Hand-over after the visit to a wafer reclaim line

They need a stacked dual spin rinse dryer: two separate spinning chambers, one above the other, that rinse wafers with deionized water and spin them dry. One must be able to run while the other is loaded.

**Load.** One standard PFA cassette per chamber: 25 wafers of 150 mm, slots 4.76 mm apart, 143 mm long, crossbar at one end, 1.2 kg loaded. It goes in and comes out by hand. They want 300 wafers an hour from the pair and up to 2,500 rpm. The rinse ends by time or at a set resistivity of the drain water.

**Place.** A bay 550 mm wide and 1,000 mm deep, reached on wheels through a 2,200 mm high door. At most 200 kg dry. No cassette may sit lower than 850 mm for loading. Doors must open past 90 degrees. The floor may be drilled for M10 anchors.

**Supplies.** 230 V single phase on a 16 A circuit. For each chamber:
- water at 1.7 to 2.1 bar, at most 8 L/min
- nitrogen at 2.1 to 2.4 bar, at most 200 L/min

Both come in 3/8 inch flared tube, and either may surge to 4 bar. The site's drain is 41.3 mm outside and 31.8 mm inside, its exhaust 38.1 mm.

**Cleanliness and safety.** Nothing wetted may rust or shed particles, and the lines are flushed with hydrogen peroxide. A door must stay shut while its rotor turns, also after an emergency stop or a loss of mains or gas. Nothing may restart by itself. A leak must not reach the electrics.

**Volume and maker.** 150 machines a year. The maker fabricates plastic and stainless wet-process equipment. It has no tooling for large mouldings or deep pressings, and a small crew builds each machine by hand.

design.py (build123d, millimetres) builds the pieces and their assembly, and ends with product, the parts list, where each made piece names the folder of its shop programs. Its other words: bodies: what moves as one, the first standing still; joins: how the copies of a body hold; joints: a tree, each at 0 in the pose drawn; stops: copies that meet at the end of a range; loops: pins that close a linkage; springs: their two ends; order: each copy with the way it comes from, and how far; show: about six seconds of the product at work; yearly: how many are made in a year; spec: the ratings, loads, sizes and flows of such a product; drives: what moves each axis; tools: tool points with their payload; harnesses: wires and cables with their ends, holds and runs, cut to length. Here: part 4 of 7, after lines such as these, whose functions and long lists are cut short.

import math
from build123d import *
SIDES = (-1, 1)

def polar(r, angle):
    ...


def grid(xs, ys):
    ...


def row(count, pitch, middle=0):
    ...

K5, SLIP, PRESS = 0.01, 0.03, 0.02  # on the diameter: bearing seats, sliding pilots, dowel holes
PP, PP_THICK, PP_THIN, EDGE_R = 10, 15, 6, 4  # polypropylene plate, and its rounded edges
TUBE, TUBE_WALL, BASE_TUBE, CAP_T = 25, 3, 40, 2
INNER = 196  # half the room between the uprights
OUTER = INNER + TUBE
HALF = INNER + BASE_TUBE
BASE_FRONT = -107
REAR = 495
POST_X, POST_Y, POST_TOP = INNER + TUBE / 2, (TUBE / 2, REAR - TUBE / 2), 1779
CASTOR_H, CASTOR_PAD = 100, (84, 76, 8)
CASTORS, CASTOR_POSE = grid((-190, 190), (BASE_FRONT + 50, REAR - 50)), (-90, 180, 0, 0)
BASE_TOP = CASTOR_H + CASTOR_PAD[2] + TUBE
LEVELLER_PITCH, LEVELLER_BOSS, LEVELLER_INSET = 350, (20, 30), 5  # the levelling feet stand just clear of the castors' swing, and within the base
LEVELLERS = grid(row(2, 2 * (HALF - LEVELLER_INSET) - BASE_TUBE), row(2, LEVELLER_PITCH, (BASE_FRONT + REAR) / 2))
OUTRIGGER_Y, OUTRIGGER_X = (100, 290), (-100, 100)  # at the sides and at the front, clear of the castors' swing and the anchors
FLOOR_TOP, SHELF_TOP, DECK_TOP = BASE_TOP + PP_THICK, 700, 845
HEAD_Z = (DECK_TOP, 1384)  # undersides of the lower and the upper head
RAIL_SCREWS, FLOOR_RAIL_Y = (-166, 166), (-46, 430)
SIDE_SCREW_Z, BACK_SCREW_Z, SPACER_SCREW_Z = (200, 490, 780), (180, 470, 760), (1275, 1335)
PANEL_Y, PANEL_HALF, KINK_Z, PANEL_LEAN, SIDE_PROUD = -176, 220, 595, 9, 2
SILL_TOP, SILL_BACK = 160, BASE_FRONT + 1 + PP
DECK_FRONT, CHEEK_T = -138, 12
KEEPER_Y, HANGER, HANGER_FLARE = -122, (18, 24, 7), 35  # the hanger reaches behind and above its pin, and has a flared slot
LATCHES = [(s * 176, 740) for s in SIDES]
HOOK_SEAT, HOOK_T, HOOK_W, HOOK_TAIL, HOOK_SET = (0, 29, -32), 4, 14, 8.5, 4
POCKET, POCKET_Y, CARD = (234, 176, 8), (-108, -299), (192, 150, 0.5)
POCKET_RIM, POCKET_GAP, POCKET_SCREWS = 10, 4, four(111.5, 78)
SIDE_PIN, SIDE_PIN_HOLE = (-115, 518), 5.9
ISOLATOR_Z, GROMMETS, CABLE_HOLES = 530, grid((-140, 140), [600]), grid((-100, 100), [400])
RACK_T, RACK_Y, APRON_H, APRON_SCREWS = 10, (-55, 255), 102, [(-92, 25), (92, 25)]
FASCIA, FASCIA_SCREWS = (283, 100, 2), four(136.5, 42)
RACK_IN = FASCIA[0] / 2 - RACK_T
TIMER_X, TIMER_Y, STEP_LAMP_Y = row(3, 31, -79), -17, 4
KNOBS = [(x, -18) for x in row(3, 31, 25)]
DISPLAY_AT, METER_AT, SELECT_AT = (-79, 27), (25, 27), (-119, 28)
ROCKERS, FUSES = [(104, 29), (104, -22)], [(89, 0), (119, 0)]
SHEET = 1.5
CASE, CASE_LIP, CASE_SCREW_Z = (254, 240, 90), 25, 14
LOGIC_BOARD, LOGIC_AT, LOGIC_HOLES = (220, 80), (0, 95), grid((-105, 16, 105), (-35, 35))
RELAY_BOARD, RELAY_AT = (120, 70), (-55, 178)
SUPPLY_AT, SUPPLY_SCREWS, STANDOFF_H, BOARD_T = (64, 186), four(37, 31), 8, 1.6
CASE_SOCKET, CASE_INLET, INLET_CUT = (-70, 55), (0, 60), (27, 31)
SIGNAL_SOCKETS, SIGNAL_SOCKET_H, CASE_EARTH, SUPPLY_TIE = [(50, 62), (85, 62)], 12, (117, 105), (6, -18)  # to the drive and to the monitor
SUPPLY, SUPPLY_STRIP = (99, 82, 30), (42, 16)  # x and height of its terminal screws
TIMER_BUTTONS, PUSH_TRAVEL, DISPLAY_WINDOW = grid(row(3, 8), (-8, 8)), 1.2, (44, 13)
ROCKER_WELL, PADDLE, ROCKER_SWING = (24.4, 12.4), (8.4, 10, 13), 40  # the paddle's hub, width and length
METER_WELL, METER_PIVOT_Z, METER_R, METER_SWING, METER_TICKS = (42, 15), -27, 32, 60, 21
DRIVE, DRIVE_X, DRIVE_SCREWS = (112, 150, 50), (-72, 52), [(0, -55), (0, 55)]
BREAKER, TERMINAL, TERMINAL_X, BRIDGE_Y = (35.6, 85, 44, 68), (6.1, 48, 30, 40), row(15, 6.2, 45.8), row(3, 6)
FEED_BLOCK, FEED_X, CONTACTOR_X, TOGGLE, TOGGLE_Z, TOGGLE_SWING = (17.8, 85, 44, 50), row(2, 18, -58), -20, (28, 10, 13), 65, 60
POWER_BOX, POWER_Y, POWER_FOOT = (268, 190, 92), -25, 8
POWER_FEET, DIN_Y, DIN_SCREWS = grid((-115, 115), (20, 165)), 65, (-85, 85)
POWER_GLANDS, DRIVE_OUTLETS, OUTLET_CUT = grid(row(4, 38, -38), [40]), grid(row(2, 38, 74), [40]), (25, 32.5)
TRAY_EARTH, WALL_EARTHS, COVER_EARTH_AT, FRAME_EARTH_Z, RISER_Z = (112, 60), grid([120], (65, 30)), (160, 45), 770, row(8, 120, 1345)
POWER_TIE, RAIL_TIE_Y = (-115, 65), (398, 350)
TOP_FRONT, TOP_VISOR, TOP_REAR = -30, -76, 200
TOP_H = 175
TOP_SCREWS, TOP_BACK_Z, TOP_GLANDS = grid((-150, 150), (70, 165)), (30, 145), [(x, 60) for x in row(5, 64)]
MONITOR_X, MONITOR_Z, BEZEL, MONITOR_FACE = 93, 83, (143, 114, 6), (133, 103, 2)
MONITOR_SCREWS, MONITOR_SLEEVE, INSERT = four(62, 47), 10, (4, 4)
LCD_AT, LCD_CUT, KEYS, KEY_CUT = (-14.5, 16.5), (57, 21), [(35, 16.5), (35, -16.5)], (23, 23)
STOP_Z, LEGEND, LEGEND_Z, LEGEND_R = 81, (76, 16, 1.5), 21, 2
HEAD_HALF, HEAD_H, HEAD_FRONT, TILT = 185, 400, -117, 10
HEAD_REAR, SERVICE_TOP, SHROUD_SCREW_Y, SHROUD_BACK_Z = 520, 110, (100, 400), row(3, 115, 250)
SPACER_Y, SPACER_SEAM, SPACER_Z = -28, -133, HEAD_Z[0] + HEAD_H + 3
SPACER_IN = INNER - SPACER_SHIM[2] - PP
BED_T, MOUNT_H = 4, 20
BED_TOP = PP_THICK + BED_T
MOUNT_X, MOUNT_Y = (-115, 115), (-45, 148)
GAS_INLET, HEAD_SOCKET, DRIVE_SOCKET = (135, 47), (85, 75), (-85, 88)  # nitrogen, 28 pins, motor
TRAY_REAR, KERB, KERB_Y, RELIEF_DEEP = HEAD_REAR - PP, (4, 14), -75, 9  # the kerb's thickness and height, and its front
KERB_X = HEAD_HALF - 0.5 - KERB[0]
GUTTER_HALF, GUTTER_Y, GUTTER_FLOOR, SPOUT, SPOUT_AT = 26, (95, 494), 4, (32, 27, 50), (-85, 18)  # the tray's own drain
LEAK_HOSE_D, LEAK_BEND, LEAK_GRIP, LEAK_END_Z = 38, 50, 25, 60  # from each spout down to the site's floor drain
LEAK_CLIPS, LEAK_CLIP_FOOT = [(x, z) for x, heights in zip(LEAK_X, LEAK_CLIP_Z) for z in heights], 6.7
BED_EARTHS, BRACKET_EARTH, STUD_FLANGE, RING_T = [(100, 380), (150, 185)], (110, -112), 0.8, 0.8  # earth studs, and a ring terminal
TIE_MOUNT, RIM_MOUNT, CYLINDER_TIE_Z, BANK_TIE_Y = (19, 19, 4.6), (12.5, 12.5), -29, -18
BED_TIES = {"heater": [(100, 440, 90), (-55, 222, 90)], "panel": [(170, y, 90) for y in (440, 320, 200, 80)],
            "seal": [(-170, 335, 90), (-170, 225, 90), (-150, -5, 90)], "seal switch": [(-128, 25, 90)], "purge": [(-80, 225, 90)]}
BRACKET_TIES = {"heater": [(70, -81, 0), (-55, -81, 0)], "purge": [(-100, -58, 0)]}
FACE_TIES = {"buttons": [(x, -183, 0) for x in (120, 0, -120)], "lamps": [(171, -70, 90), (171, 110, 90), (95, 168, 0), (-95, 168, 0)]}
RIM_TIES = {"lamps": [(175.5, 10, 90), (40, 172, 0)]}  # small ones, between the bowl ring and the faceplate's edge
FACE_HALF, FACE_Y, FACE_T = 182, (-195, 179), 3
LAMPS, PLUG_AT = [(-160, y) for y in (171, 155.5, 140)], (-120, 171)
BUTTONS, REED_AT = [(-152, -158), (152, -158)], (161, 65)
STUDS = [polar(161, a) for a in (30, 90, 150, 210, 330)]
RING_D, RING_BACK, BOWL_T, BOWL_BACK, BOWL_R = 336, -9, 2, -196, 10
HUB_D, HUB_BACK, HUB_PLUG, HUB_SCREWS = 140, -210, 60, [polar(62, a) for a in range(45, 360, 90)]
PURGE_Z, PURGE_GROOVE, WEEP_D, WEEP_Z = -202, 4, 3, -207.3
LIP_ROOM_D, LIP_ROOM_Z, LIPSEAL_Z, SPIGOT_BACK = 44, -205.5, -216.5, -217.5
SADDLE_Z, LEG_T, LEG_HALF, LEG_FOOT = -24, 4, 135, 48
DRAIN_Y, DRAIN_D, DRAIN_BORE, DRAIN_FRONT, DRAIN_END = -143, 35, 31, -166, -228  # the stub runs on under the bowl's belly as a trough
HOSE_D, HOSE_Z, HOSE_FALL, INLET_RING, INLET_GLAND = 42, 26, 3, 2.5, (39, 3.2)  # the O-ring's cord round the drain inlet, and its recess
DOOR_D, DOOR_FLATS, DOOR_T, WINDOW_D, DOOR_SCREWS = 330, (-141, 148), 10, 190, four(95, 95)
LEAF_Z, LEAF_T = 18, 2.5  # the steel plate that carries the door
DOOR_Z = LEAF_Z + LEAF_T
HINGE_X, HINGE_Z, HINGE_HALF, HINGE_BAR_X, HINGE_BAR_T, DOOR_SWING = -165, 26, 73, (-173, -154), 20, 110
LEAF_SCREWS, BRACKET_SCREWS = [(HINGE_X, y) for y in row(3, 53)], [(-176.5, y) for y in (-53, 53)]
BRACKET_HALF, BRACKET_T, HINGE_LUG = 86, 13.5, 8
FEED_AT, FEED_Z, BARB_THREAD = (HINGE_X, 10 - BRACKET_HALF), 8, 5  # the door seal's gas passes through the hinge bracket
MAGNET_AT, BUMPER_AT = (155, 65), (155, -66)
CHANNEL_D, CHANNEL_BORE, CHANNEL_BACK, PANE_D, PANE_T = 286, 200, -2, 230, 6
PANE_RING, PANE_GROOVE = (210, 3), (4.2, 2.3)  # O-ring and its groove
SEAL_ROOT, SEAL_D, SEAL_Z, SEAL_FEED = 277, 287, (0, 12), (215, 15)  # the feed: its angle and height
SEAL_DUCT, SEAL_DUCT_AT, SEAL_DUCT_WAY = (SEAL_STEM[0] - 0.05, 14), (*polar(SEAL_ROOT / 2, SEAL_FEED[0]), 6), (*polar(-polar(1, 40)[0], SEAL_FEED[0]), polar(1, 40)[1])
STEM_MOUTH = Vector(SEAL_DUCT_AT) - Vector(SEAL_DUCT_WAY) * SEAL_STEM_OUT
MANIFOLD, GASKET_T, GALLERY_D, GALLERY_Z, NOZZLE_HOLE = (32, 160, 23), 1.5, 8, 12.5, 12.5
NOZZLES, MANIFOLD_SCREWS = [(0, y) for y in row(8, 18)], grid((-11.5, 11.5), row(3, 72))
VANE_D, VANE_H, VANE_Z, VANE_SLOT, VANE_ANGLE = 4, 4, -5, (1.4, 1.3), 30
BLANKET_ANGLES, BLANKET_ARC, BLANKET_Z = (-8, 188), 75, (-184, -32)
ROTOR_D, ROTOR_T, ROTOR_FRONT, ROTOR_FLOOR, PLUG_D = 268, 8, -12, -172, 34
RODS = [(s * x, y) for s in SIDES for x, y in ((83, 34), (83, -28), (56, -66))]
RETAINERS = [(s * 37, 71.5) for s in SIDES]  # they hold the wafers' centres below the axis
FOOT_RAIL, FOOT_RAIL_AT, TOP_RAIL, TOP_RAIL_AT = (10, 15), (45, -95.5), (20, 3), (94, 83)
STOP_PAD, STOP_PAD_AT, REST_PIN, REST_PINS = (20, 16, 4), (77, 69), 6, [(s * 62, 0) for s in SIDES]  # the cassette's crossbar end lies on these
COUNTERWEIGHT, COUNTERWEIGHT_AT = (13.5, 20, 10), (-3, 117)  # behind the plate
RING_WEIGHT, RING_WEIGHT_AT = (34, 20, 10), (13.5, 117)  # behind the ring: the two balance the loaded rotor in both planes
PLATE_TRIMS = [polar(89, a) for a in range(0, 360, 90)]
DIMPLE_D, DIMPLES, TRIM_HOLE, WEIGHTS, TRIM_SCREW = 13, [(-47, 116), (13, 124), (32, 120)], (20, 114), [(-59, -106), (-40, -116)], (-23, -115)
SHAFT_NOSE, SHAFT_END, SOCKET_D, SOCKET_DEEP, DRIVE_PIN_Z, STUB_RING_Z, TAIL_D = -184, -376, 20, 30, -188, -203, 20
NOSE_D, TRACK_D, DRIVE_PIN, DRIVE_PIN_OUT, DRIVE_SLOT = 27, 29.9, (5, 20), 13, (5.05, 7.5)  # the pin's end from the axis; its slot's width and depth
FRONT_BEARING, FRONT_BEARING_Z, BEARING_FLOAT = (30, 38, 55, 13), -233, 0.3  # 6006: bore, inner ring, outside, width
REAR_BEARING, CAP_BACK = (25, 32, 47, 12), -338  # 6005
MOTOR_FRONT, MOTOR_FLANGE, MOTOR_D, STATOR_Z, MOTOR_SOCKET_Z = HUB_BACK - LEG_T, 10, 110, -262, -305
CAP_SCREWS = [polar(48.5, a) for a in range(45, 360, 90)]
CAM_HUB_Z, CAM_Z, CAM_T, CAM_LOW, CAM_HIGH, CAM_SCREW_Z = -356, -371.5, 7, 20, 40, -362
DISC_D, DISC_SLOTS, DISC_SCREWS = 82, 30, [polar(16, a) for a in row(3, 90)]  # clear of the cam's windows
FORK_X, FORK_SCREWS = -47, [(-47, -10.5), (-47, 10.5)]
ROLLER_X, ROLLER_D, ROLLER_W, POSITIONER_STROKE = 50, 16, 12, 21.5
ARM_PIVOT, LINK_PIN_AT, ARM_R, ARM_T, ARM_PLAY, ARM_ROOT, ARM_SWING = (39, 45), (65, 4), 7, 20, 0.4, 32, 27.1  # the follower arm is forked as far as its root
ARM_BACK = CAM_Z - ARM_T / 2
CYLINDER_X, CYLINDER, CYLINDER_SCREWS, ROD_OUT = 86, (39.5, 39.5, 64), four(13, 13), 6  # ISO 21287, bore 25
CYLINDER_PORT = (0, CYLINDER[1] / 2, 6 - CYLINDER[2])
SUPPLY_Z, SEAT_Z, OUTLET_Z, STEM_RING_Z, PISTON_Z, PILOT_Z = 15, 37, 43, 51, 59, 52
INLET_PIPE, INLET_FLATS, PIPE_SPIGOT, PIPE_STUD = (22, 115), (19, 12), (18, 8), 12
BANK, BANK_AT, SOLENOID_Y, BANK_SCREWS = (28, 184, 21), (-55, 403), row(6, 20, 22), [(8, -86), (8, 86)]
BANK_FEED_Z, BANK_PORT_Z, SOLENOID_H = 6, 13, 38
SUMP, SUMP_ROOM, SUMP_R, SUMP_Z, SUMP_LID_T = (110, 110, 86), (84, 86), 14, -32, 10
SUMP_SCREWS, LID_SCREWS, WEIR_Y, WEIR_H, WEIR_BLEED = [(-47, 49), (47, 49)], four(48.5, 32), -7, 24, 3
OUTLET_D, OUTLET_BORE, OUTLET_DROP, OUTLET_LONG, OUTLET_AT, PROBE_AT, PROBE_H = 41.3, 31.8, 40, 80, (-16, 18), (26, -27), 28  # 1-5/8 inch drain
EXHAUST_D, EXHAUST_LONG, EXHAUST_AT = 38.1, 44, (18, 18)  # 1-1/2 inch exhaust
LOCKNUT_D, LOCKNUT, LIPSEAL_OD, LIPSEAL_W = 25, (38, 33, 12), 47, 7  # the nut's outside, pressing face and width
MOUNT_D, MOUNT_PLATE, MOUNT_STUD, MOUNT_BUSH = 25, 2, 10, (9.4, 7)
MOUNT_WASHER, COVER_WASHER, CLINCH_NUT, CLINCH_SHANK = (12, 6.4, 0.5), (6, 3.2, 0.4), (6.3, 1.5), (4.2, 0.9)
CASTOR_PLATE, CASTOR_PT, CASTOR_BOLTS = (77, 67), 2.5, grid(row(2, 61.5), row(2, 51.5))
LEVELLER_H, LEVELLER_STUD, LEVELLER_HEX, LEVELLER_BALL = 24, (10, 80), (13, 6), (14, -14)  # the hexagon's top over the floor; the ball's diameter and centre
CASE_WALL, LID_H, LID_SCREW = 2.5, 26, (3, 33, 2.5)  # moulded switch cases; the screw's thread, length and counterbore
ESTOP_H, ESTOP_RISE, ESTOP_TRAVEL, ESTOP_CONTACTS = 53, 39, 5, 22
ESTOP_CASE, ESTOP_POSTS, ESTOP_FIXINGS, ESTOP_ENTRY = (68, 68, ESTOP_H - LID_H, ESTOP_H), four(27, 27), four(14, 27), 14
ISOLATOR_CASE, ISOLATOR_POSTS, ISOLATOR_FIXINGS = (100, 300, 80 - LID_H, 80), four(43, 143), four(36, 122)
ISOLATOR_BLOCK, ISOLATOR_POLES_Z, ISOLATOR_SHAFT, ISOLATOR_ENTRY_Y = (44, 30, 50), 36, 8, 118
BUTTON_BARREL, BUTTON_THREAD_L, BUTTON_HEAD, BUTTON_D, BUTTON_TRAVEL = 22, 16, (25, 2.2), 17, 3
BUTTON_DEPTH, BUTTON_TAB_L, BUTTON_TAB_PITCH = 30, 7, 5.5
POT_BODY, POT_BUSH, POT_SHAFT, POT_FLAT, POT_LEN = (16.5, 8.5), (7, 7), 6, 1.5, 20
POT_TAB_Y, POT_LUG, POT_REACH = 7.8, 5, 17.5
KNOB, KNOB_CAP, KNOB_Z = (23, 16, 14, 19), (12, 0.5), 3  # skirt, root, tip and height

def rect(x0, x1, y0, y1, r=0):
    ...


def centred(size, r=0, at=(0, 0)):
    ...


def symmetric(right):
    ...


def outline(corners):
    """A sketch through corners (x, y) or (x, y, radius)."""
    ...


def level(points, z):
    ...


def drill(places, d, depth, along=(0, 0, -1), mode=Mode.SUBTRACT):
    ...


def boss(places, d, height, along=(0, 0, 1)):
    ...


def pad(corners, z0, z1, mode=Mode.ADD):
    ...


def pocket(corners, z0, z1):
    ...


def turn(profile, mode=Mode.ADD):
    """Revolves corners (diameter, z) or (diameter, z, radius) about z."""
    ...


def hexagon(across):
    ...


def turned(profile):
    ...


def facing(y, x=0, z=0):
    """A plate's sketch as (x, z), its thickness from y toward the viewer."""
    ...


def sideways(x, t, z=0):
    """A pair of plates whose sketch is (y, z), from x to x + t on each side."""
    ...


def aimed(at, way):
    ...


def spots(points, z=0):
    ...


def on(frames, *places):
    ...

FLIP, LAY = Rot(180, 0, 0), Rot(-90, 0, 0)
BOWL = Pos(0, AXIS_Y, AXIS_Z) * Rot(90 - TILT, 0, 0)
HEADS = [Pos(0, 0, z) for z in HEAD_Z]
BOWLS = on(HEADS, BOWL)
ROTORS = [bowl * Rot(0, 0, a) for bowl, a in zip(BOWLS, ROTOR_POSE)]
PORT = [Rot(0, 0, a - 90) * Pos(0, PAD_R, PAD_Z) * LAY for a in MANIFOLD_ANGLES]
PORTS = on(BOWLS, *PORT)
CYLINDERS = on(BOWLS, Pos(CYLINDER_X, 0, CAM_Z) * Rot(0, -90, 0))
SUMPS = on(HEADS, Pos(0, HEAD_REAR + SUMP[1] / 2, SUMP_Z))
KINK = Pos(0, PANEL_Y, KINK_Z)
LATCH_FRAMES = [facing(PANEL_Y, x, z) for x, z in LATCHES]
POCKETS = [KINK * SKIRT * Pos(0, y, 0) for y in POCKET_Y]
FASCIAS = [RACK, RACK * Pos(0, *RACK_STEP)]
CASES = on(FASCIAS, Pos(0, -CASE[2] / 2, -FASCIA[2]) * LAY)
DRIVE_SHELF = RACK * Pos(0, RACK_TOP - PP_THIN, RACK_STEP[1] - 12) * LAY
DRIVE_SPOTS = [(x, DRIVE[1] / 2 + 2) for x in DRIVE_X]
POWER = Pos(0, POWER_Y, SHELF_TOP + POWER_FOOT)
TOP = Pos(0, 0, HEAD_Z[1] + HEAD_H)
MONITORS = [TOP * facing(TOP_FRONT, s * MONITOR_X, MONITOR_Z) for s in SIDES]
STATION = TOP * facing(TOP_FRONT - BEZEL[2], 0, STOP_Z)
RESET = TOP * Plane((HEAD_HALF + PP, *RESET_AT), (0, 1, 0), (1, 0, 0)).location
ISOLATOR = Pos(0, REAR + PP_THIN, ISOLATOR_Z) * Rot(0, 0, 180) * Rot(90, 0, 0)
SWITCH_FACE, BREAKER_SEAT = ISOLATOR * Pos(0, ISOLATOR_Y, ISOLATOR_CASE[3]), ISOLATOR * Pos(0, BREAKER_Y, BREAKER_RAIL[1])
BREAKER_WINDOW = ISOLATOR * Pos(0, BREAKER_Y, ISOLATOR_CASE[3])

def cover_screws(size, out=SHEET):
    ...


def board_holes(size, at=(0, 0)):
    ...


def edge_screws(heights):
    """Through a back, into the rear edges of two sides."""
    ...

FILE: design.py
def make_isolator_collar():
    """A padlock goes through its rim and the handle when the switch is off."""
    with BuildPart() as collar:
        turn([(ISOLATOR_SHAFT + 0.1, 0), (66, 0), (66, 14, 2), (58, 14), (58, 3), (ISOLATOR_SHAFT + 0.1, 3)])
        drill([(-33, 0, 8)], 7, 6, (1, 0, 0))
    return collar.part


def make_isolator_handle():
    with BuildPart() as handle:
        boss([(0, 0, ISOLATOR_BLOCK[2] - ISOLATOR_CASE[3] - 11.9)], ISOLATOR_SHAFT, ISOLATOR_CASE[3] - ISOLATOR_BLOCK[2] + 16)
        boss([(0, 0, 3.1)], 57, 11)
        extrude(Plane.XZ * outline([(-14, 14), (28, 14), (26, 30, 4), (-10, 30, 4)]), amount=6, both=True)
        pocket(rect(-30, -17, -3.5, 3.5), 4.5, 15)  # for the padlock's shackle
    return handle.part


# ---------------------------------------------------------------- push button
def make_button_body():
    (head, high), tabs = BUTTON_HEAD, row(3, BUTTON_TAB_PITCH)
    with BuildPart() as body:
        turn([(0, high), (head - 1.6, high), (head, high - 0.8), (head, 0), (BUTTON_BARREL, 0), (BUTTON_BARREL, -BUTTON_THREAD_L), (20, -BUTTON_THREAD_L), (20, -BUTTON_DEPTH),
              (0, -BUTTON_DEPTH)])
        for x in tabs:
            pad(centred((0.5, 2.8), 0, (x, 0)), -BUTTON_DEPTH - BUTTON_TAB_L, -BUTTON_DEPTH)
        drill([(-10, 0, 2 - BUTTON_DEPTH - BUTTON_TAB_L)], 1.2, 20, (1, 0, 0))
        drill([(0, 0, high)], BUTTON_D + 0.2, BUTTON_TRAVEL + 2.6)
    return body.part


def make_push_button():
    foot, top = BUTTON_HEAD[1] - 2.5, BUTTON_HEAD[1] + BUTTON_TRAVEL
    return turned([(0, foot), (BUTTON_D, foot), (BUTTON_D, top, 0.3), (0, top)])


# ---------------------------------------------------------------- potentiometer and knob; z = 0 is the panel's back, but for the knob its own underside
def make_pot_body():
    (d, deep), (bush, long), lugs = POT_BODY, POT_BUSH, row(3, POT_LUG)
    with BuildPart() as body:
        turn([(0, -deep), (d, -deep, 0.8), (d, 0), (bush, 0), (bush, long - 0.3), (bush - 0.6, long), (0, long)])
        pad(rect(-7, 7, 5 - POT_REACH, 0), -3.3, -1.9)  # the track's board, with the lugs riveted on
        for x in lugs:
            pad(rect(x - 1.1, x + 1.1, -POT_REACH, 0), -3.8, -3.3)
        drill([(x, 1 - POT_REACH, 0) for x in lugs], 1.2, 4)
        pad(centred((0.9, 2.4), 0, (POT_TAB_Y, 0)), -0.5, 1.5)  # locating tab
        drill([(0, 0, long)], POT_SHAFT + 0.1, long + 1.5)
    return body.part


def make_pot_shaft():
    with BuildPart() as shaft:
        turn([(0, -1.4), (POT_SHAFT, -1.4), (POT_SHAFT, POT_LEN - 0.5), (POT_SHAFT - 1, POT_LEN), (0, POT_LEN)])
        pocket(rect(-POT_SHAFT, POT_SHAFT, POT_FLAT, POT_SHAFT), POT_LEN - 10, POT_LEN)
    return shaft.part


def make_pot_nut():
    with BuildPart() as nut:
        boss([(0, 0, FASCIA[2])], 11.6, 0.5)  # washer
        pad(hexagon(10), FASCIA[2] + 0.5, FASCIA[2] + 2.5)
        drill([(0, 0, POT_BUSH[1])], POT_BUSH[0], POT_BUSH[1])
    return nut.part


def make_knob():
    (skirt, root, tip, high), (cap, cap_t) = KNOB, KNOB_CAP
    with BuildPart() as knob:
        turn([(13, 0), (skirt, 0), (skirt, 1.5), (root + 2, 4), (root, 4), (tip, high, 0.5), (cap, high), (cap, high - cap_t), (0, high - cap_t), (0, 4.5), (13, 4.5)])
        drill(level([polar(tip / 2 + 1.7, a) for a in range(0, 360, 45)], high), 4, high - 4)  # flutes
        drill([(0, 0, 0)], POT_SHAFT, POT_LEN - KNOB_Z, (0, 0, 1))
        pad(rect(-3, 3, POT_FLAT, 3), POT_LEN - KNOB_Z - 9, POT_LEN - KNOB_Z)  # bears on the shaft's flat
        pocket(rect(-0.4, 0.4, root / 2 + 1, skirt), 1.2, 4)  # index mark
    return knob.part


# ---------------------------------------------------------------- rubber mount, bearing nut and bowl seal
def make_mount_lower_plate():
    return turned([(0, MOUNT_PLATE), (MOUNT_D - 0.6, MOUNT_PLATE), (MOUNT_D - 0.6, 0), (6, 0), (6, 0.7 - MOUNT_STUD), (4.6, -MOUNT_STUD), (0, -MOUNT_STUD)])


def make_mount_rubber():
    (bush, deep), top = MOUNT_BUSH, MOUNT_H - MOUNT_PLATE
    return turned([(0, MOUNT_PLATE), (MOUNT_D, MOUNT_PLATE), (MOUNT_D, top), (bush, top), (bush, MOUNT_H - deep), (0, MOUNT_H - deep)])


def make_mount_upper_plate():
    """With a closed bush, tapped M6, that is buried in the rubber."""
    bush, deep = MOUNT_BUSH
    with BuildPart() as top:
        boss([(0, 0, MOUNT_H - MOUNT_PLATE)], MOUNT_D - 0.6, MOUNT_PLATE)
        boss([(0, 0, MOUNT_H - deep)], bush, deep)
        drill([(0, 0, MOUNT_H)], 6, deep - 1)
    return top.part


def make_bearing_nut():
    outside, face, width = LOCKNUT
    with BuildPart() as nut:
        turn([(LOCKNUT_D, 0), (face, 0), (outside, (outside - face) / 2), (outside, width), (LOCKNUT_D, width)])
        with PolarLocations(outside / 2, 3, 60):
            Box(4, 5, 2 * width, mode=Mode.SUBTRACT)  # for the hook spanner
        for a in (0, 120, 240):  # locking screws, a little sunk
            for d, deep in ((6, 1), (3, 2)):
                drill([(*polar(outside / 2, a), 7)], d, deep, (*polar(-1, a), 0))
    return nut.part


def make_bowl_seal():
    """A springless PTFE lip, laid toward the bowl, in a stainless case."""
    d, od, w = TRACK_D, LIPSEAL_OD + 2 * PRESS, LIPSEAL_W
    return turned([(od - 1.2, 0), (od, 0.7), (od, w - 0.7), (od - 1.2, w), (od - 5, w), (od - 5, 3), (d + 4, 3), (d + 1.6, 4.5), (d + 1.6, 6), (d, 6), (d, 4), (d + 3, 2), (d + 3, 0)])


# ---------------------------------------------------------------- places of the copies; the lower head's come first
LEFT, RIGHT, FRONT, BACK, BELOW, ABOVE = (-1, 0, 0), (1, 0, 0), (0, -1, 0), (0, 1, 0), (0, 0, -1), (0, 0, 1)


def beneath(points, z=0):
    return on(spots(points, z), FLIP)


def outward(points, z):
    return [Pos(x, y, z) * Rot(0, 0, math.degrees(math.atan2(y, x))) for x, y in points]


def stuck(ties, z):
    return [Pos(x, y, z) * Rot(0, 0, a) for places in ties.values() for x, y, a in places]


FORKS = [at * Rot(0, 0, a) for at, a in zip(spots(CASTORS, CASTOR_H), CASTOR_POSE)]
BOSSES = spots(LEVELLERS, BASE_TOP - TUBE - LEVELLER_BOSS[1])
APRONS = [facing(RACK_Y[0] + RACK_T, 0, FLOOR_TOP), Pos(0, RACK_Y[1] - RACK_T, FLOOR_TOP) * Rot(0, 0, 180) * Rot(90, 0, 0)]
POTS = on(FASCIAS, *spots(KNOBS, -FASCIA[2]))
SIGNAL_SEATS = [aimed((x, CASE[1], z), BACK) for x, z in SIGNAL_SOCKETS]
STANDOFFS = [(LOGIC_AT[0] + x, LOGIC_AT[1] + y) for x, y in LOGIC_HOLES] + board_holes(RELAY_BOARD, RELAY_AT)
DIN = POWER * Pos(0, DIN_Y, SHEET + 7.5)
OVER_RING = Pos(0, 0, STUD_FLANGE + RING_T)
POWER_EARTHS = on([POWER], Pos(*TRAY_EARTH, SHEET), *[Pos(x, POWER_BOX[1], z) * LAY for x, z in WALL_EARTHS])
COVER_EARTH = POWER * Pos(POWER_BOX[0] / 2 + SHEET, *COVER_EARTH_AT) * Rot(0, 90, 0)
FRAME_EARTH = Pos(INNER, POST_Y[1], FRAME_EARTH_Z) * Rot(0, -90, 0)
TOP_ENTRIES = on([TOP], *[aimed((x, TOP_REAR + PP_THIN, z), BACK) for x, z in TOP_GLANDS])
HOSE_SEATS = [Pos(x, REAR + PP_THIN, z) * LAY for x, z in LEAK_CLIPS]
MOUNTS = on(HEADS, *spots(grid(MOUNT_X, MOUNT_Y), BED_TOP))
STATORS = on(BOWLS, Pos(0, 0, STATOR_Z) * FLIP)
ARM_POSTS = on(BOWLS, Pos(*ARM_PIVOT, ARM_BACK - ARM_PLAY / 2))
HINGE_BARB = aimed((HINGE_X, -BRACKET_HALF, FEED_Z), FRONT)
DOOR_BARB = aimed((*polar(CHANNEL_D / 2, SEAL_FEED[0]), SEAL_FEED[1]), (*polar(1, SEAL_FEED[0]), 0))
BLOCK_PORTS = [(-1, SUPPLY_Z, 0), (-1, OUTLET_Z, 0), (1, SUPPLY_Z, INLET_PIPE[1]), (1, OUTLET_Z, 0)]  # gas in and out, water in and out
BANK_PORTS = [Plane((-BANK[0] / 2, y, BANK_PORT_Z), ABOVE, LEFT).location for y in SOLENOID_Y]

PLACES = {
    # frame
    "Base end": [Pos(0, y, BASE_TOP - TUBE / 2) * Rot(0, 0, a) for y, a in ((BASE_FRONT + BASE_TUBE / 2, 0), (REAR - BASE_TUBE / 2, 180))],
    "Base side": [Pos(s * (HALF - BASE_TUBE / 2), (BASE_FRONT + REAR) / 2, BASE_TOP - TUBE / 2) * Rot(0, 0, s * 90) for s in SIDES],
    "Front upright": spots(grid((-POST_X, POST_X), POST_Y[:1]), BASE_TOP),
    "Rear upright": spots(grid((-POST_X, POST_X), POST_Y[1:]), BASE_TOP),
    "Upright cap": spots(grid((-POST_X, POST_X), POST_Y), POST_TOP - CAP_T),
    "Cross rail": [Pos(0, y, z - TUBE / 2) for y, z in grid(FLOOR_RAIL_Y, [BASE_TOP]) + grid(POST_Y, (SHELF_TOP - PP_THICK, DECK_TOP - PP_THICK, HEAD_Z[1]))],
    "Side rail": [Pos(x, REAR / 2, z - TUBE / 2) for x, z in grid((-POST_X, POST_X), (*HEAD_Z, POST_TOP - CAP_T))],
    "Castor pad": spots(CASTORS, CASTOR_H),
    "Side outrigger": [Pos(s * HALF, y, BASE_TOP - TUBE) * Rot(0, 0, 90 - 90 * s) * Rot(90, 0, 0) for s in SIDES for y in OUTRIGGER_Y],
    "Front outrigger": [Pos(x, BASE_FRONT, BASE_TOP - TUBE) * Rot(0, 0, -90) * Rot(90, 0, 0) for x in OUTRIGGER_X],
    "Castor plate": spots(CASTORS, CASTOR_H),
    "Castor fork": FORKS,
    "Castor wheel": FORKS,
    "Castor screw": on(spots(CASTORS, CASTOR_H - CASTOR_PT), *beneath(CASTOR_BOLTS)),
    "Leveller boss": BOSSES,
    "Leveller nut": on(BOSSES, FLIP),
    "Leveller stud": spots(LEVELLERS, LEVELLER_H),
    "Leveller base": [at * Rot(0, 0, 180 * k) for k, at in enumerate(spots(LEVELLERS, LEVELLER_H))],
    "Frame earth stud": [FRAME_EARTH],
    "Frame earth nut": [FRAME_EARTH * OVER_RING],
    "Frame tie mount": [Pos(x, REAR, z) * LAY * Rot(0, 0, -90) for x, z in grid((-POST_X, POST_X), RISER_Z)],
    "Rail tie mount": on(spots(grid((-POST_X, POST_X), RAIL_TIE_Y), POST_TOP - CAP_T), Rot(0, 0, -90)),
    # cabinet
    "Side panel": sideways(OUTER, PP_THICK),
    "Side panel screw": [aimed((s * HALF, y, z), (s, 0, 0)) for s in SIDES for y, z in grid(POST_Y, SIDE_SCREW_Z)],
    "Side pin": [aimed((s * HALF, *SIDE_PIN), (-s, 0, 0)) for s in SIDES],
    "Foot lug": sideways(OUTER - CHEEK_T, CHEEK_T),
    "Back panel": [facing(REAR + PP_THIN)],
    "Back panel screw": [aimed((x, REAR + PP_THIN, z), BACK) for x, z in grid((-POST_X, POST_X), BACK_SCREW_Z)],
    "Cord gland": on([ISOLATOR], *beneath([(0, ISOLATOR_ENTRY_Y)], -PP_THIN)),
    "Isolator base": [ISOLATOR],
    "Isolator lid": [ISOLATOR],
    "Isolator collar": [SWITCH_FACE],
    "Isolator handle": [SWITCH_FACE],
    "Breaker flap": [BREAKER_WINDOW],
    "Isolator lid screw": on([ISOLATOR], *spots(ISOLATOR_POSTS, ISOLATOR_CASE[3] - LID_SCREW[2])),
    "Isolator gland": [ISOLATOR * aimed((0, -ISOLATOR_CASE[1] / 2, ISOLATOR_POLES_Z), FRONT)],
    "Isolator screw": on([ISOLATOR], *spots(ISOLATOR_FIXINGS, CASE_WALL)),
    "Isolator washer": on([ISOLATOR], *beneath(ISOLATOR_FIXINGS, -PP_THIN)),
    "Isolator nut": on([ISOLATOR], *beneath(ISOLATOR_FIXINGS, -PP_THIN - 0.8)),
    "Grommet": [Pos(x, REAR, z) * LAY for x, z in GROMMETS],
    "Floor": [Pos(0, 0, BASE_TOP)],
    "Floor screw": spots(grid(RAIL_SCREWS, FLOOR_RAIL_Y), FLOOR_TOP),
    "Sill": [facing(SILL_BACK, 0, BASE_TOP)],
    "Deck": [Pos(0, 0, DECK_TOP - PP_THICK)],
    "Shelf": [Pos(0, 0, SHELF_TOP - PP_THICK)],
    "Shelf screw": spots(grid(RAIL_SCREWS, POST_Y[1:]), SHELF_TOP),
    "Shelf cheek": sideways(OUTER - CHEEK_T, CHEEK_T, SHELF_TOP),
    "Latch keeper": [Pos(x, KEEPER_Y + PP / 2, DECK_TOP - PP_THICK - PP_THIN) for x, _ in LATCHES],
    "Access panel": [KINK],
    "Panel ledge": [Pos(0, 0, DECK_TOP - PP)],
    "Panel foot": sideways(PANEL_HALF - CHEEK_T, CHEEK_T),
    "Panel hanger": sideways(PANEL_HALF - CHEEK_T, CHEEK_T),
    "Latch body": LATCH_FRAMES,
    "Latch lever": LATCH_FRAMES,
    "Latch hook": on(LATCH_FRAMES, Pos(HOOK_SEAT) * LAY),
    "Latch hook screw": on(LATCH_FRAMES, Pos(HOOK_SEAT) * LAY * Pos(0, 0, HOOK_T)),
    "Card pocket": POCKETS,
    "Card": on(POCKETS, Pos(0, POCKET_RIM + (CARD[1] - POCKET[1]) / 2, POCKET_GAP - CARD[2])),
    "Pocket screw": on(POCKETS, *beneath(POCKET_SCREWS, -PP)),
    "Spacer front": [facing(SPACER_Y + PP, 0, SPACER_Z)],
    "Spacer end": [facing(SPACER_Y + PP, 0, SPACER_Z)],
    "Spacer cheek": sideways(SPACER_IN, PP, SPACER_Z),
    "Spacer back": [facing(REAR - TUBE, 0, SPACER_Z)],
    "Spacer shim": [aimed((s * INNER, y, z), (-s, 0, 0)) for s in SIDES for y, z in grid(POST_Y, SPACER_SCREW_Z)],
    "Spacer screw": [aimed((s * SPACER_IN, y, z), (-s, 0, 0)) for s in SIDES for y, z in grid(POST_Y, SPACER_SCREW_Z)],
    # controller rack
    "Rack side": sideways(RACK_IN, RACK_T),
    "Rack apron": APRONS,
    "Rack cleat": on(APRONS, Pos(0, 0, -PP_THICK)),
    "Apron screw": on(APRONS, *spots(APRON_SCREWS, RACK_T)),
    "Rack runner": [case * Pos(s * (RACK_IN - 10), 10, -PP) for s in SIDES for case in CASES],
    "Drive shelf": [DRIVE_SHELF],
    "Rack wing": on(FASCIAS[1:], *spots([(s * (FASCIA[0] / 2 + 20), -4) for s in SIDES], -FASCIA[2] - PP)),
    "Motor drive": on([DRIVE_SHELF], *spots(DRIVE_SPOTS, PP_THIN)),
    "Motor drive screw": on(on([DRIVE_SHELF], *spots(DRIVE_SPOTS)), *beneath(DRIVE_SCREWS)),
    # controllers
    "Controller panel": on(FASCIAS, Pos(0, 0, -FASCIA[2])),
    "Controller chassis": CASES,
    "Controller cover": CASES,
    "Controller cover washer": on(CASES, *cover_screws(CASE)),
    "Controller cover screw": on(CASES, *cover_screws(CASE, SHEET + COVER_WASHER[2])),
    "Controller screw": on(FASCIAS, *spots(FASCIA_SCREWS)),
    "Thumbwheels": on(FASCIAS, *spots(grid(TIMER_X, [TIMER_Y]))),
    "Timer button": on(on(FASCIAS, *spots(grid(TIMER_X, [TIMER_Y]))), *spots(TIMER_BUTTONS)),
    "Step lamp": on(FASCIAS, *spots(grid(TIMER_X, [STEP_LAMP_Y]))),
    "Select switch": on(FASCIAS, Pos(*SELECT_AT)),
    "Select button": on(FASCIAS, Pos(*SELECT_AT)),
    "Time display": on(FASCIAS, Pos(*DISPLAY_AT)),
    "Display filter": on(FASCIAS, Pos(*DISPLAY_AT)),
    "Speed meter": on(FASCIAS, Pos(*METER_AT)),
    "Meter scale": on(FASCIAS, Pos(*METER_AT)),
    "Meter pointer": on(FASCIAS, Pos(*METER_AT, METER_PIVOT_Z) * Rot(0, -METER_SWING / 2, 0)),
    "Meter cover": on(FASCIAS, Pos(*METER_AT)),
    "Rocker frame": on(FASCIAS, *spots(ROCKERS)),
    "Rocker insert": on(FASCIAS, *spots(ROCKERS, 1)),
    "Rocker": on(on(FASCIAS, *spots(ROCKERS)), Rot(0, ROCKER_SWING / 2, 0)),
    "Fuse holder": on(FASCIAS, Pos(*FUSES[0])),
    "Fuse holder nut": on(FASCIAS, Pos(*FUSES[0], -FASCIA[2]) * FLIP * Rot(0, 0, 30)),
    "Blanket fuse holder": on(FASCIAS, Pos(*FUSES[1])),
    "Blanket fuse nut": on(FASCIAS, Pos(*FUSES[1], -FASCIA[2]) * FLIP * Rot(0, 0, 30)),
    "Potentiometer": POTS,
    "Potentiometer shaft": POTS,
    "Potentiometer nut": POTS,
    "Speed knob": on(POTS, Pos(0, 0, KNOB_Z)),
    "Bright knob cap": on(POTS[3:], Pos(0, 0, KNOB_Z + KNOB[3] - KNOB_CAP[1])),
    "Black knob cap": on(POTS[:3], Pos(0, 0, KNOB_Z + KNOB[3] - KNOB_CAP[1])),
    "Board standoff": on(CASES, *spots(STANDOFFS, SHEET)),
    "Logic board": on(CASES, Pos(*LOGIC_AT, SHEET + STANDOFF_H)),
    "Relay board": on(CASES, Pos(*RELAY_AT, SHEET + STANDOFF_H)),
    "Board screw": on(CASES, *spots(STANDOFFS, SHEET + STANDOFF_H + BOARD_T)),
    "Supply": on(CASES, Pos(*SUPPLY_AT, SHEET)),
    "Supply screw": on(on(CASES, Pos(*SUPPLY_AT)), *beneath(SUPPLY_SCREWS)),
    "Controller socket": on(CASES, aimed((CASE_SOCKET[0], CASE[1], CASE_SOCKET[1]), BACK)),
    "Controller socket nut": on(CASES, aimed((CASE_SOCKET[0], CASE[1] - SHEET, CASE_SOCKET[1]), FRONT)),
    "Mains inlet": on(CASES, Pos(CASE_INLET[0], CASE[1], CASE_INLET[1]) * LAY),
    "Signal socket": on(CASES, SIGNAL_SEATS[0]),
    "Signal socket nut": on(CASES, SIGNAL_SEATS[0] * Pos(0, 0, -SHEET) * FLIP),
    "Monitor socket": on(CASES, SIGNAL_SEATS[1]),
    "Monitor socket nut": on(CASES, SIGNAL_SEATS[1] * Pos(0, 0, -SHEET) * FLIP),
    "Chassis earth stud": on(CASES, Pos(*CASE_EARTH, SHEET)),
    "Chassis earth nut": on(CASES, Pos(*CASE_EARTH, SHEET) * OVER_RING),
    "Supply tie mount": on(CASES, Pos(*SUPPLY_AT, SHEET) * Pos(*SUPPLY_TIE, SUPPLY[2])),
    # power box
    "Power tray": [POWER],
    "Power tray nut": on(on([POWER], *cover_screws(POWER_BOX, -SHEET)), FLIP),
    "DIN rail nut": on([POWER], *beneath(grid(DIN_SCREWS, [DIN_Y]))),
    "Power wall": [POWER],
    "Power lid": [POWER * Pos(0, 0, POWER_BOX[2])],
    "Power cover screw": on([POWER], *cover_screws(POWER_BOX)),
    "Power box foot": on([POWER], *beneath(POWER_FEET)),
    "Power box screw": on([POWER], *spots(POWER_FEET, SHEET)),
    "DIN rail": [POWER * Pos(0, DIN_Y, SHEET)],
    "DIN rail screw": on([POWER], *spots(grid(DIN_SCREWS, [DIN_Y]), SHEET + 1)),
    "Breaker": [BREAKER_SEAT],
    "Breaker toggle": [BREAKER_SEAT * Pos(0, 0, TOGGLE_Z) * Rot(-TOGGLE_SWING / 2, 0, 0)],
    "Feed block": on([DIN], *spots(grid(FEED_X, [0]))),
    "Contactor": [DIN * Pos(CONTACTOR_X, 0)],
    "Terminal": on([DIN], *spots(grid(TERMINAL_X, [0]))),
    "Terminal bridge": on([DIN], *spots(zip(TERMINAL_X, BRIDGE_Y), TERMINAL[3])),
    "Power gland": on([POWER], *[aimed((x, POWER_BOX[1], z), BACK) for x, z in POWER_GLANDS]),
    "Power gland nut": on([POWER], *[aimed((x, POWER_BOX[1] - SHEET, z), FRONT) for x, z in POWER_GLANDS]),
    "Drive outlet": on([POWER], *[Pos(x, POWER_BOX[1], z) * LAY for x, z in DRIVE_OUTLETS]),
    "Power earth stud": POWER_EARTHS,
    "Power earth nut": on(POWER_EARTHS, OVER_RING),
    "Cover earth stud": [COVER_EARTH],
    "Cover earth nut": [COVER_EARTH * OVER_RING],
    "Power tie mount": [POWER * Pos(*POWER_TIE, SHEET) * Rot(0, 0, -90)],
    # monitor box
    "Top side": on([TOP], sideways(HEAD_HALF, PP)[0]),
    "Right top side": on([TOP], sideways(HEAD_HALF, PP)[1]),
    "Top front": [TOP * facing(TOP_FRONT + PP)],
    "Top floor": [TOP],
    "Top roof": [TOP * Pos(0, 0, TOP_H - PP)],

    "Top back": [TOP * facing(TOP_REAR + PP_THIN)],
    "Top floor screw": on([TOP], *spots(TOP_SCREWS, PP)),
    "Top back screw": on([TOP], *[aimed((x, TOP_REAR + PP_THIN, z), BACK) for x, z in edge_screws(TOP_BACK_Z)]),
    "Top gland": TOP_ENTRIES[2:3],
    "Signal gland": TOP_ENTRIES[:2] + TOP_ENTRIES[3:],
    "Monitor bezel": MONITORS,
    "Monitor insert": on(MONITORS, *spots(MONITOR_SCREWS, INSERT[1])),
    "Monitor face": on(MONITORS, Pos(0, 0, BEZEL[2] - MONITOR_FACE[2])),
    "Monitor display": on(MONITORS, Pos(*LCD_AT, BEZEL[2])),
    "Monitor key": on(MONITORS, *spots(KEYS, BEZEL[2])),
    "Key cap": on(MONITORS, *spots(KEYS, BEZEL[2])),
    "Monitor board": on(MONITORS, Pos(0, 0, -PP - MONITOR_SLEEVE) * FLIP),
    "Monitor sleeve": on(MONITORS, *beneath(MONITOR_SCREWS, -PP)),
    "Monitor screw": on(MONITORS, *beneath(MONITOR_SCREWS, -PP - MONITOR_SLEEVE - BOARD_T)),
    "Station spacer": [STATION * Pos(0, 0, -BEZEL[2])],
    "Legend plate": [TOP * facing(TOP_FRONT + LEGEND[2], 0, LEGEND_Z)],
    "Station base": [STATION],
    "Station lid": [STATION],
    "Station lid screw": on([STATION], *spots(ESTOP_POSTS, ESTOP_H - LID_SCREW[2])),
    "Station collar": [STATION],
    "Stop mushroom": [STATION],
    "Station screw": on([STATION], *spots(ESTOP_FIXINGS, CASE_WALL)),
    "Reset switch": [RESET],
    "Reset button": [RESET],
    "Reset switch nut": [RESET * Pos(0, 0, -PP) * FLIP],
    # head housings
    "Tray": HEADS,
    "Side kerb": on(HEADS, *sideways(KERB_X, KERB[0], PP_THICK)),
    "Front kerb": on(HEADS, facing(KERB_Y + KERB[0], 0, PP_THICK)),
    "Service panel": on(HEADS, facing(HEAD_REAR)),
    "Tray spout": on(HEADS, aimed((SPOUT_AT[0], TRAY_REAR, SPOUT_AT[1]), BACK)),
    "Lower leak hose": [Pos()],
    "Upper leak hose": [Pos()],
    "Leak hose clamp": on(HEADS, facing(TRAY_REAR + SPOUT[2] - LEAK_GRIP / 2, *SPOUT_AT)),
    "Leak hose clip": HOSE_SEATS,
    "Leak clip screw": on(HOSE_SEATS, Pos(0, 0, LEAK_CLIP_FOOT)),
    "Lower shroud side": on(HEADS[:1], *sideways(HEAD_HALF, PP)),
    "Lower shroud top": on(HEADS[:1], Pos(0, 0, HEAD_H - PP)),
    "Lower shroud back": on(HEADS[:1], facing(HEAD_REAR + PP_THIN)),
    "Upper shroud side": on(HEADS[1:], *sideways(HEAD_HALF, PP)),
    "Upper shroud top": on(HEADS[1:], Pos(0, 0, HEAD_H - PP)),
    "Upper shroud back": on(HEADS[1:], facing(HEAD_REAR + PP_THIN)),
    "Shroud back screw": on(HEADS, *[aimed((x, HEAD_REAR + PP_THIN, z), BACK) for x, z in edge_screws(SHROUD_BACK_Z)]),
    "Shroud screw": on(HEADS, *[aimed((s * (HEAD_HALF + PP), y, PP_THICK / 2), (s, 0, 0)) for s in SIDES for y in SHROUD_SCREW_Y]),
    "Base plate": on(HEADS, Pos(0, 0, PP_THICK)),
    "Lower head screw": on(HEADS[:1], *spots(grid(RAIL_SCREWS, POST_Y), BED_TOP)),
    "Upper head screw": on(HEADS[1:], *spots(grid(RAIL_SCREWS, POST_Y), BED_TOP)),
    "Mount lower plate": MOUNTS,
    "Mount rubber": MOUNTS,
    "Mount upper plate": MOUNTS,
    "Mount washer": on(MOUNTS, Pos(0, 0, MOUNT_H + LEG_T)),
    "Mount screw": on(MOUNTS, Pos(0, 0, MOUNT_H + LEG_T + MOUNT_WASHER[2])),
    "Bowl saddle": BOWLS,
    "Motor bracket": BOWLS,
    "Inlet bulkhead": on(HEADS, aimed((GAS_INLET[0], HEAD_REAR, GAS_INLET[1]), BACK)),
    "Head socket": on(HEADS, aimed((HEAD_SOCKET[0], HEAD_REAR, HEAD_SOCKET[1]), BACK)),
    "Drive socket": on(HEADS, aimed((DRIVE_SOCKET[0], HEAD_REAR, DRIVE_SOCKET[1]), BACK)),
    "Base earth stud": on(HEADS, *spots(BED_EARTHS, BED_TOP)),
    "Bowl earth stud": on(BOWLS, *beneath([BRACKET_EARTH], MOTOR_FRONT)),
    "Base earth nut": on(on(HEADS, *spots(BED_EARTHS, BED_TOP)), OVER_RING),
    "Bowl earth nut": on(on(BOWLS, *beneath([BRACKET_EARTH], MOTOR_FRONT)), OVER_RING),
    "Base tie mount": on(HEADS, *stuck(BED_TIES, BED_TOP)),
    "Bracket tie mount": on(BOWLS, *on(stuck(BRACKET_TIES, MOTOR_FRONT), FLIP)),
    # faceplates
    "Faceplate": on(BOWLS, Pos(0, 0, -FACE_T)),
    "Faceplate stud": on(BOWLS, *beneath(STUDS, -FACE_T)),
    "Faceplate nut": on(BOWLS, *beneath(STUDS, RING_BACK)),
    "Lamp bezel": on(BOWLS, *spots(LAMPS)),
    "Lamp nut": on(BOWLS, *beneath(LAMPS, -FACE_T)),
    "Heater lens": on(BOWLS, Pos(*LAMPS[0], 2.5)),
    "Power lens": on(BOWLS, Pos(*LAMPS[1], 2.5)),
    "Sealed lens": on(BOWLS, Pos(*LAMPS[2], 2.5)),
    "Hole plug": on(BOWLS, Pos(*PLUG_AT)),
    "Start switch": on(BOWLS, Pos(*BUTTONS[0])),
    "Start button": on(BOWLS, Pos(*BUTTONS[0])),
    "Stop switch": on(BOWLS, Pos(*BUTTONS[1])),
    "Stop button": on(BOWLS, Pos(*BUTTONS[1])),
    "Switch nut": on(BOWLS, *beneath(BUTTONS, -FACE_T)),
    "Door switch": on(BOWLS, Pos(*REED_AT)),
    "Door switch nut": on(BOWLS, Pos(*REED_AT, -FACE_T) * FLIP * Rot(0, 0, 10)),
    "Faceplate tie mount": on(BOWLS, *on(stuck(FACE_TIES, -FACE_T), FLIP)),
    "Rim tie mount": on(BOWLS, *on(stuck(RIM_TIES, -FACE_T), FLIP)),
    # bowls
    "Bowl ring": BOWLS,
    "Bowl shell": BOWLS,
    "Bowl hub": BOWLS,
    "Bowl seal": on(BOWLS, Pos(0, 0, LIPSEAL_Z)),
    "Purge fitting": on(BOWLS, aimed((1 - HUB_D / 2, 0, PURGE_Z), LEFT)),
    "Manifold pad": PORTS,
    "Manifold gasket": PORTS,
    "Water manifold": on(BOWLS, PORT[0] * Pos(0, 0, GASKET_T)),
    "Gas manifold": on(BOWLS, PORT[1] * Pos(0, 0, GASKET_T)),
    "Nozzle": on(PORTS[::2], *spots(NOZZLES, GASKET_T)),
    "Swirl vane": on(PORTS[::2], *spots(NOZZLES, GASKET_T + VANE_Z + VANE_H / 2)),
    "Gas nozzle": on(PORTS[1::2], *spots(NOZZLES, GASKET_T)),
    "Manifold screw": on(PORTS, *spots(MANIFOLD_SCREWS, GASKET_T + MANIFOLD[2])),
    "Manifold fitting": on(PORTS, aimed((0, MANIFOLD[1] / 2, GASKET_T + GALLERY_Z), BACK)),
    "Blanket heater": on(BOWLS, *[Rot(0, 0, a) for a in BLANKET_ANGLES]),
    "Drain stub": on(BOWLS, Pos(0, DRAIN_Y)),
    "Drain hose": HEADS,
    "Hose clamp": on(HEADS, BOWL * Pos(0, DRAIN_Y, DRAIN_END + 9), facing(HEAD_REAR - 28, 0, HOSE_Z)),
    "Drain box": SUMPS,
    "Drain inlet": on(HEADS, facing(HEAD_REAR + (SUMP[1] - SUMP_ROOM[1]) / 2, 0, HOSE_Z)),
    "Inlet ring": on(HEADS, facing(HEAD_REAR - INLET_GLAND[1] / 2, 0, HOSE_Z)),
    "Drain neck": on(SUMPS, Plane((*OUTLET_AT, PP), FRONT, BELOW).location),
    "Drain outlet": on(SUMPS, Plane((OUTLET_AT[0], OUTLET_AT[1] + OUTLET_LONG, PP - OUTLET_DROP), BELOW, FRONT).location),
    "Drain weir": on(SUMPS, facing(WEIR_Y, 0, PP)),
    "Drain screen": on(SUMPS, Pos(0, 0, PP)),
    "Drain lid": on(SUMPS, Pos(0, 0, SUMP[2])),
    "Exhaust stub": on(SUMPS, Pos(*EXHAUST_AT, SUMP[2])),
    "Drain lid screw": on(SUMPS, *spots(LID_SCREWS, SUMP[2] + SUMP_LID_T)),
    "Drain box screw": on(HEADS, *[aimed((x, HEAD_REAR - PP, z), FRONT) for x, z in SUMP_SCREWS]),
    "Resistivity probe": on(SUMPS, Pos(*PROBE_AT, SUMP[2] + SUMP_LID_T)),
    # rotors
    "Rotor ring": on(ROTORS, Pos(0, 0, ROTOR_FRONT)),
    "Rotor plate": on(ROTORS, Pos(0, 0, ROTOR_FLOOR)),
    "Rotor stub": ROTORS,
    "Stub ring": on(ROTORS, Pos(0, 0, STUB_RING_Z)),
    "Drive pin": on(ROTORS, aimed((DRIVE_PIN_OUT, 0, DRIVE_PIN_Z), LEFT)),
    "Rotor rod": on(ROTORS, *outward(RODS, ROTOR_FLOOR - ROTOR_T)),
    "Retainer rod": on(ROTORS, *spots(RETAINERS, ROTOR_FLOOR)),
    "Retainer sleeve": on(ROTORS, *spots(RETAINERS, ROTOR_FLOOR)),
    "Retainer lug": on(ROTORS, *outward(RETAINERS, ROTOR_FRONT - ROTOR_T - LEG_T)),
    "Foot rail": on(ROTORS, Pos(*FOOT_RAIL_AT, ROTOR_FLOOR)),
    "Left foot rail": on(ROTORS, Pos(-FOOT_RAIL_AT[0], FOOT_RAIL_AT[1], ROTOR_FLOOR)),
    "Top rail": on(ROTORS, *[Pos(*at, ROTOR_FLOOR) * Rot(0, 0, a) for at, a in zip(symmetric([TOP_RAIL_AT]), (180, 270))]),
    "Cassette stop": on(ROTORS, *spots(symmetric([STOP_PAD_AT]), ROTOR_FLOOR)),
    "Rest pin": on(ROTORS, *spots(REST_PINS, ROTOR_FLOOR - ROTOR_T)),
    "Plate trim screw": on(ROTORS, *spots(PLATE_TRIMS, ROTOR_FLOOR)),
    "Counterweight": on(ROTORS, *beneath([COUNTERWEIGHT_AT], ROTOR_FLOOR - ROTOR_T)),
    "Ring weight": on(ROTORS, *beneath([RING_WEIGHT_AT], ROTOR_FRONT - ROTOR_T)),
    "Balance weight": on(ROTORS, *spots(WEIGHTS, ROTOR_FRONT)),
    "Weight screw": on(ROTORS, *spots(WEIGHTS, ROTOR_FRONT + 3)),
    "Trim screw": on(ROTORS, Pos(*TRIM_SCREW, ROTOR_FRONT)),
    # motors and positioners
    "Motor housing": BOWLS,
    "Motor cap": BOWLS,
    "Motor shaft": ROTORS,
    "Motor stator": STATORS,
    "Motor windings": STATORS,
    "Motor leads": STATORS,
    "Motor magnets": STATORS,
    "Motor socket": on(BOWLS, aimed((0, MOTOR_D / 2 - 2, MOTOR_SOCKET_Z), BACK)),
    "Front bearing inner": on(BOWLS, Pos(0, 0, FRONT_BEARING_Z)),
    "Front bearing outer": on(BOWLS, Pos(0, 0, FRONT_BEARING_Z)),
    "Wave washer": on(BOWLS, Pos(0, 0, FRONT_BEARING_Z + FRONT_BEARING[3])),
    "Rear bearing inner": on(BOWLS, Pos(0, 0, CAP_BACK)),
    "Rear bearing outer": on(BOWLS, Pos(0, 0, CAP_BACK)),
    "Bearing nut": on(ROTORS, Pos(0, 0, CAP_BACK) * FLIP),
    "Motor screw": on(BOWLS, *beneath(HUB_SCREWS, MOTOR_FRONT - MOTOR_FLANGE)),
    "Motor cap screw": on(BOWLS, *beneath(CAP_SCREWS, CAP_BACK - LEG_T)),
    "Draw washer": on(ROTORS, Pos(0, 0, SHAFT_END) * FLIP),
    "Draw bolt": on(ROTORS, Pos(0, 0, SHAFT_END - 3) * FLIP),
    "Positioner plate": BOWLS,
    "Positioner cam": ROTORS,
    "Cam set screw": on(ROTORS, aimed((1 - TAIL_D / 2 - 10, 0, CAM_SCREW_Z), LEFT)),
    "Tachometer disc": on(ROTORS, Pos(0, 0, CAM_HUB_Z)),
    "Disc screw": on(ROTORS, *spots(DISC_SCREWS, CAM_HUB_Z + 1)),
    "Tachometer fork": on(BOWLS, Pos(FORK_X, 0, CAP_BACK - LEG_T)),
    "Tachometer screw": on(BOWLS, *beneath(FORK_SCREWS, CAP_BACK - LEG_T - 3)),
    "Cylinder body": CYLINDERS,
    "Cylinder rod": CYLINDERS,
    "Cylinder screw": on(CYLINDERS, *spots(CYLINDER_SCREWS, LEG_T)),
    "Cylinder fitting": on(CYLINDERS, aimed(CYLINDER_PORT, BACK)),
    "Cylinder tie mount": on(CYLINDERS, facing(-CYLINDER[1] / 2, 0, CYLINDER_TIE_Z)),
    "Rod eye": on(CYLINDERS, Pos(0, 0, ROD_OUT)),
    "Roller fork": on(BOWLS, Pos(0, 0, ARM_BACK)),
    "Fork stud": on(CYLINDERS, Pos(0, 0, ROD_OUT + 8)),
    "Roller pin": on(BOWLS, *spots([(ROLLER_X, 0), LINK_PIN_AT], ARM_BACK)),
    "Cam roller": on(BOWLS, Pos(ROLLER_X, 0, CAM_Z)),
    "Roller hub": on(BOWLS, Pos(ROLLER_X, 0, CAM_Z)),
    "Follower post": ARM_POSTS,
    "Follower bush": on(BOWLS, Pos(*ARM_PIVOT, ARM_BACK)),
    "Follower washer": on(ARM_POSTS, FLIP),
    "Follower screw": on(ARM_POSTS, FLIP * Pos(0, 0, 1)),
    # doors
    "Door ring": on(BOWLS, Pos(0, 0, DOOR_Z)),
    "Door leaf": on(BOWLS, Pos(0, 0, LEAF_Z)),
    "Seal channel": BOWLS,
    "Window": on(BOWLS, Pos(0, 0, LEAF_Z - PANE_T)),
    "Window ring": on(BOWLS, Pos(0, 0, LEAF_Z - PANE_T - PANE_GROOVE[1] / 2)),
    "Door seal": BOWLS,
    "Seal base": BOWLS,
    "Seal stem": on(BOWLS, aimed(STEM_MOUTH, SEAL_DUCT_WAY)),
    "Door screw": on(BOWLS, *spots(DOOR_SCREWS, DOOR_Z + DOOR_T - 4)),
    "Door magnet": on(BOWLS, *beneath([MAGNET_AT], LEAF_Z)),
    "Door bumper": on(BOWLS, *beneath([BUMPER_AT], LEAF_Z)),
    "Grey hinge bar": on(BOWLS[:1], Pos(0, 0, DOOR_Z)),
    "Cream hinge bar": on(BOWLS[1:], Pos(0, 0, DOOR_Z)),
    "Hinge bar screw": on(BOWLS, *beneath(LEAF_SCREWS, LEAF_Z)),
    "Hinge bracket": BOWLS,
    "Hinge bracket screw": on(BOWLS, *spots(BRACKET_SCREWS, BRACKET_T - 4.5)),
    "Hinge bracket nut": on(BOWLS, *beneath(BRACKET_SCREWS, -FACE_T)),
    "Hinge pin": on(BOWLS, aimed((HINGE_X, BRACKET_HALF, HINGE_Z), FRONT)),
    "Hinge screw": on(BOWLS, aimed((HINGE_X, -HINGE_HALF, HINGE_Z), BACK)),
    "Hinge jam nut": on(BOWLS, aimed((HINGE_X, -BRACKET_HALF, HINGE_Z), FRONT)),
    "Hinge barb": on(BOWLS, HINGE_BARB),
    "Door barb": on(BOWLS, DOOR_BARB),
    "Feed barb": on(BOWLS, *beneath([FEED_AT])),
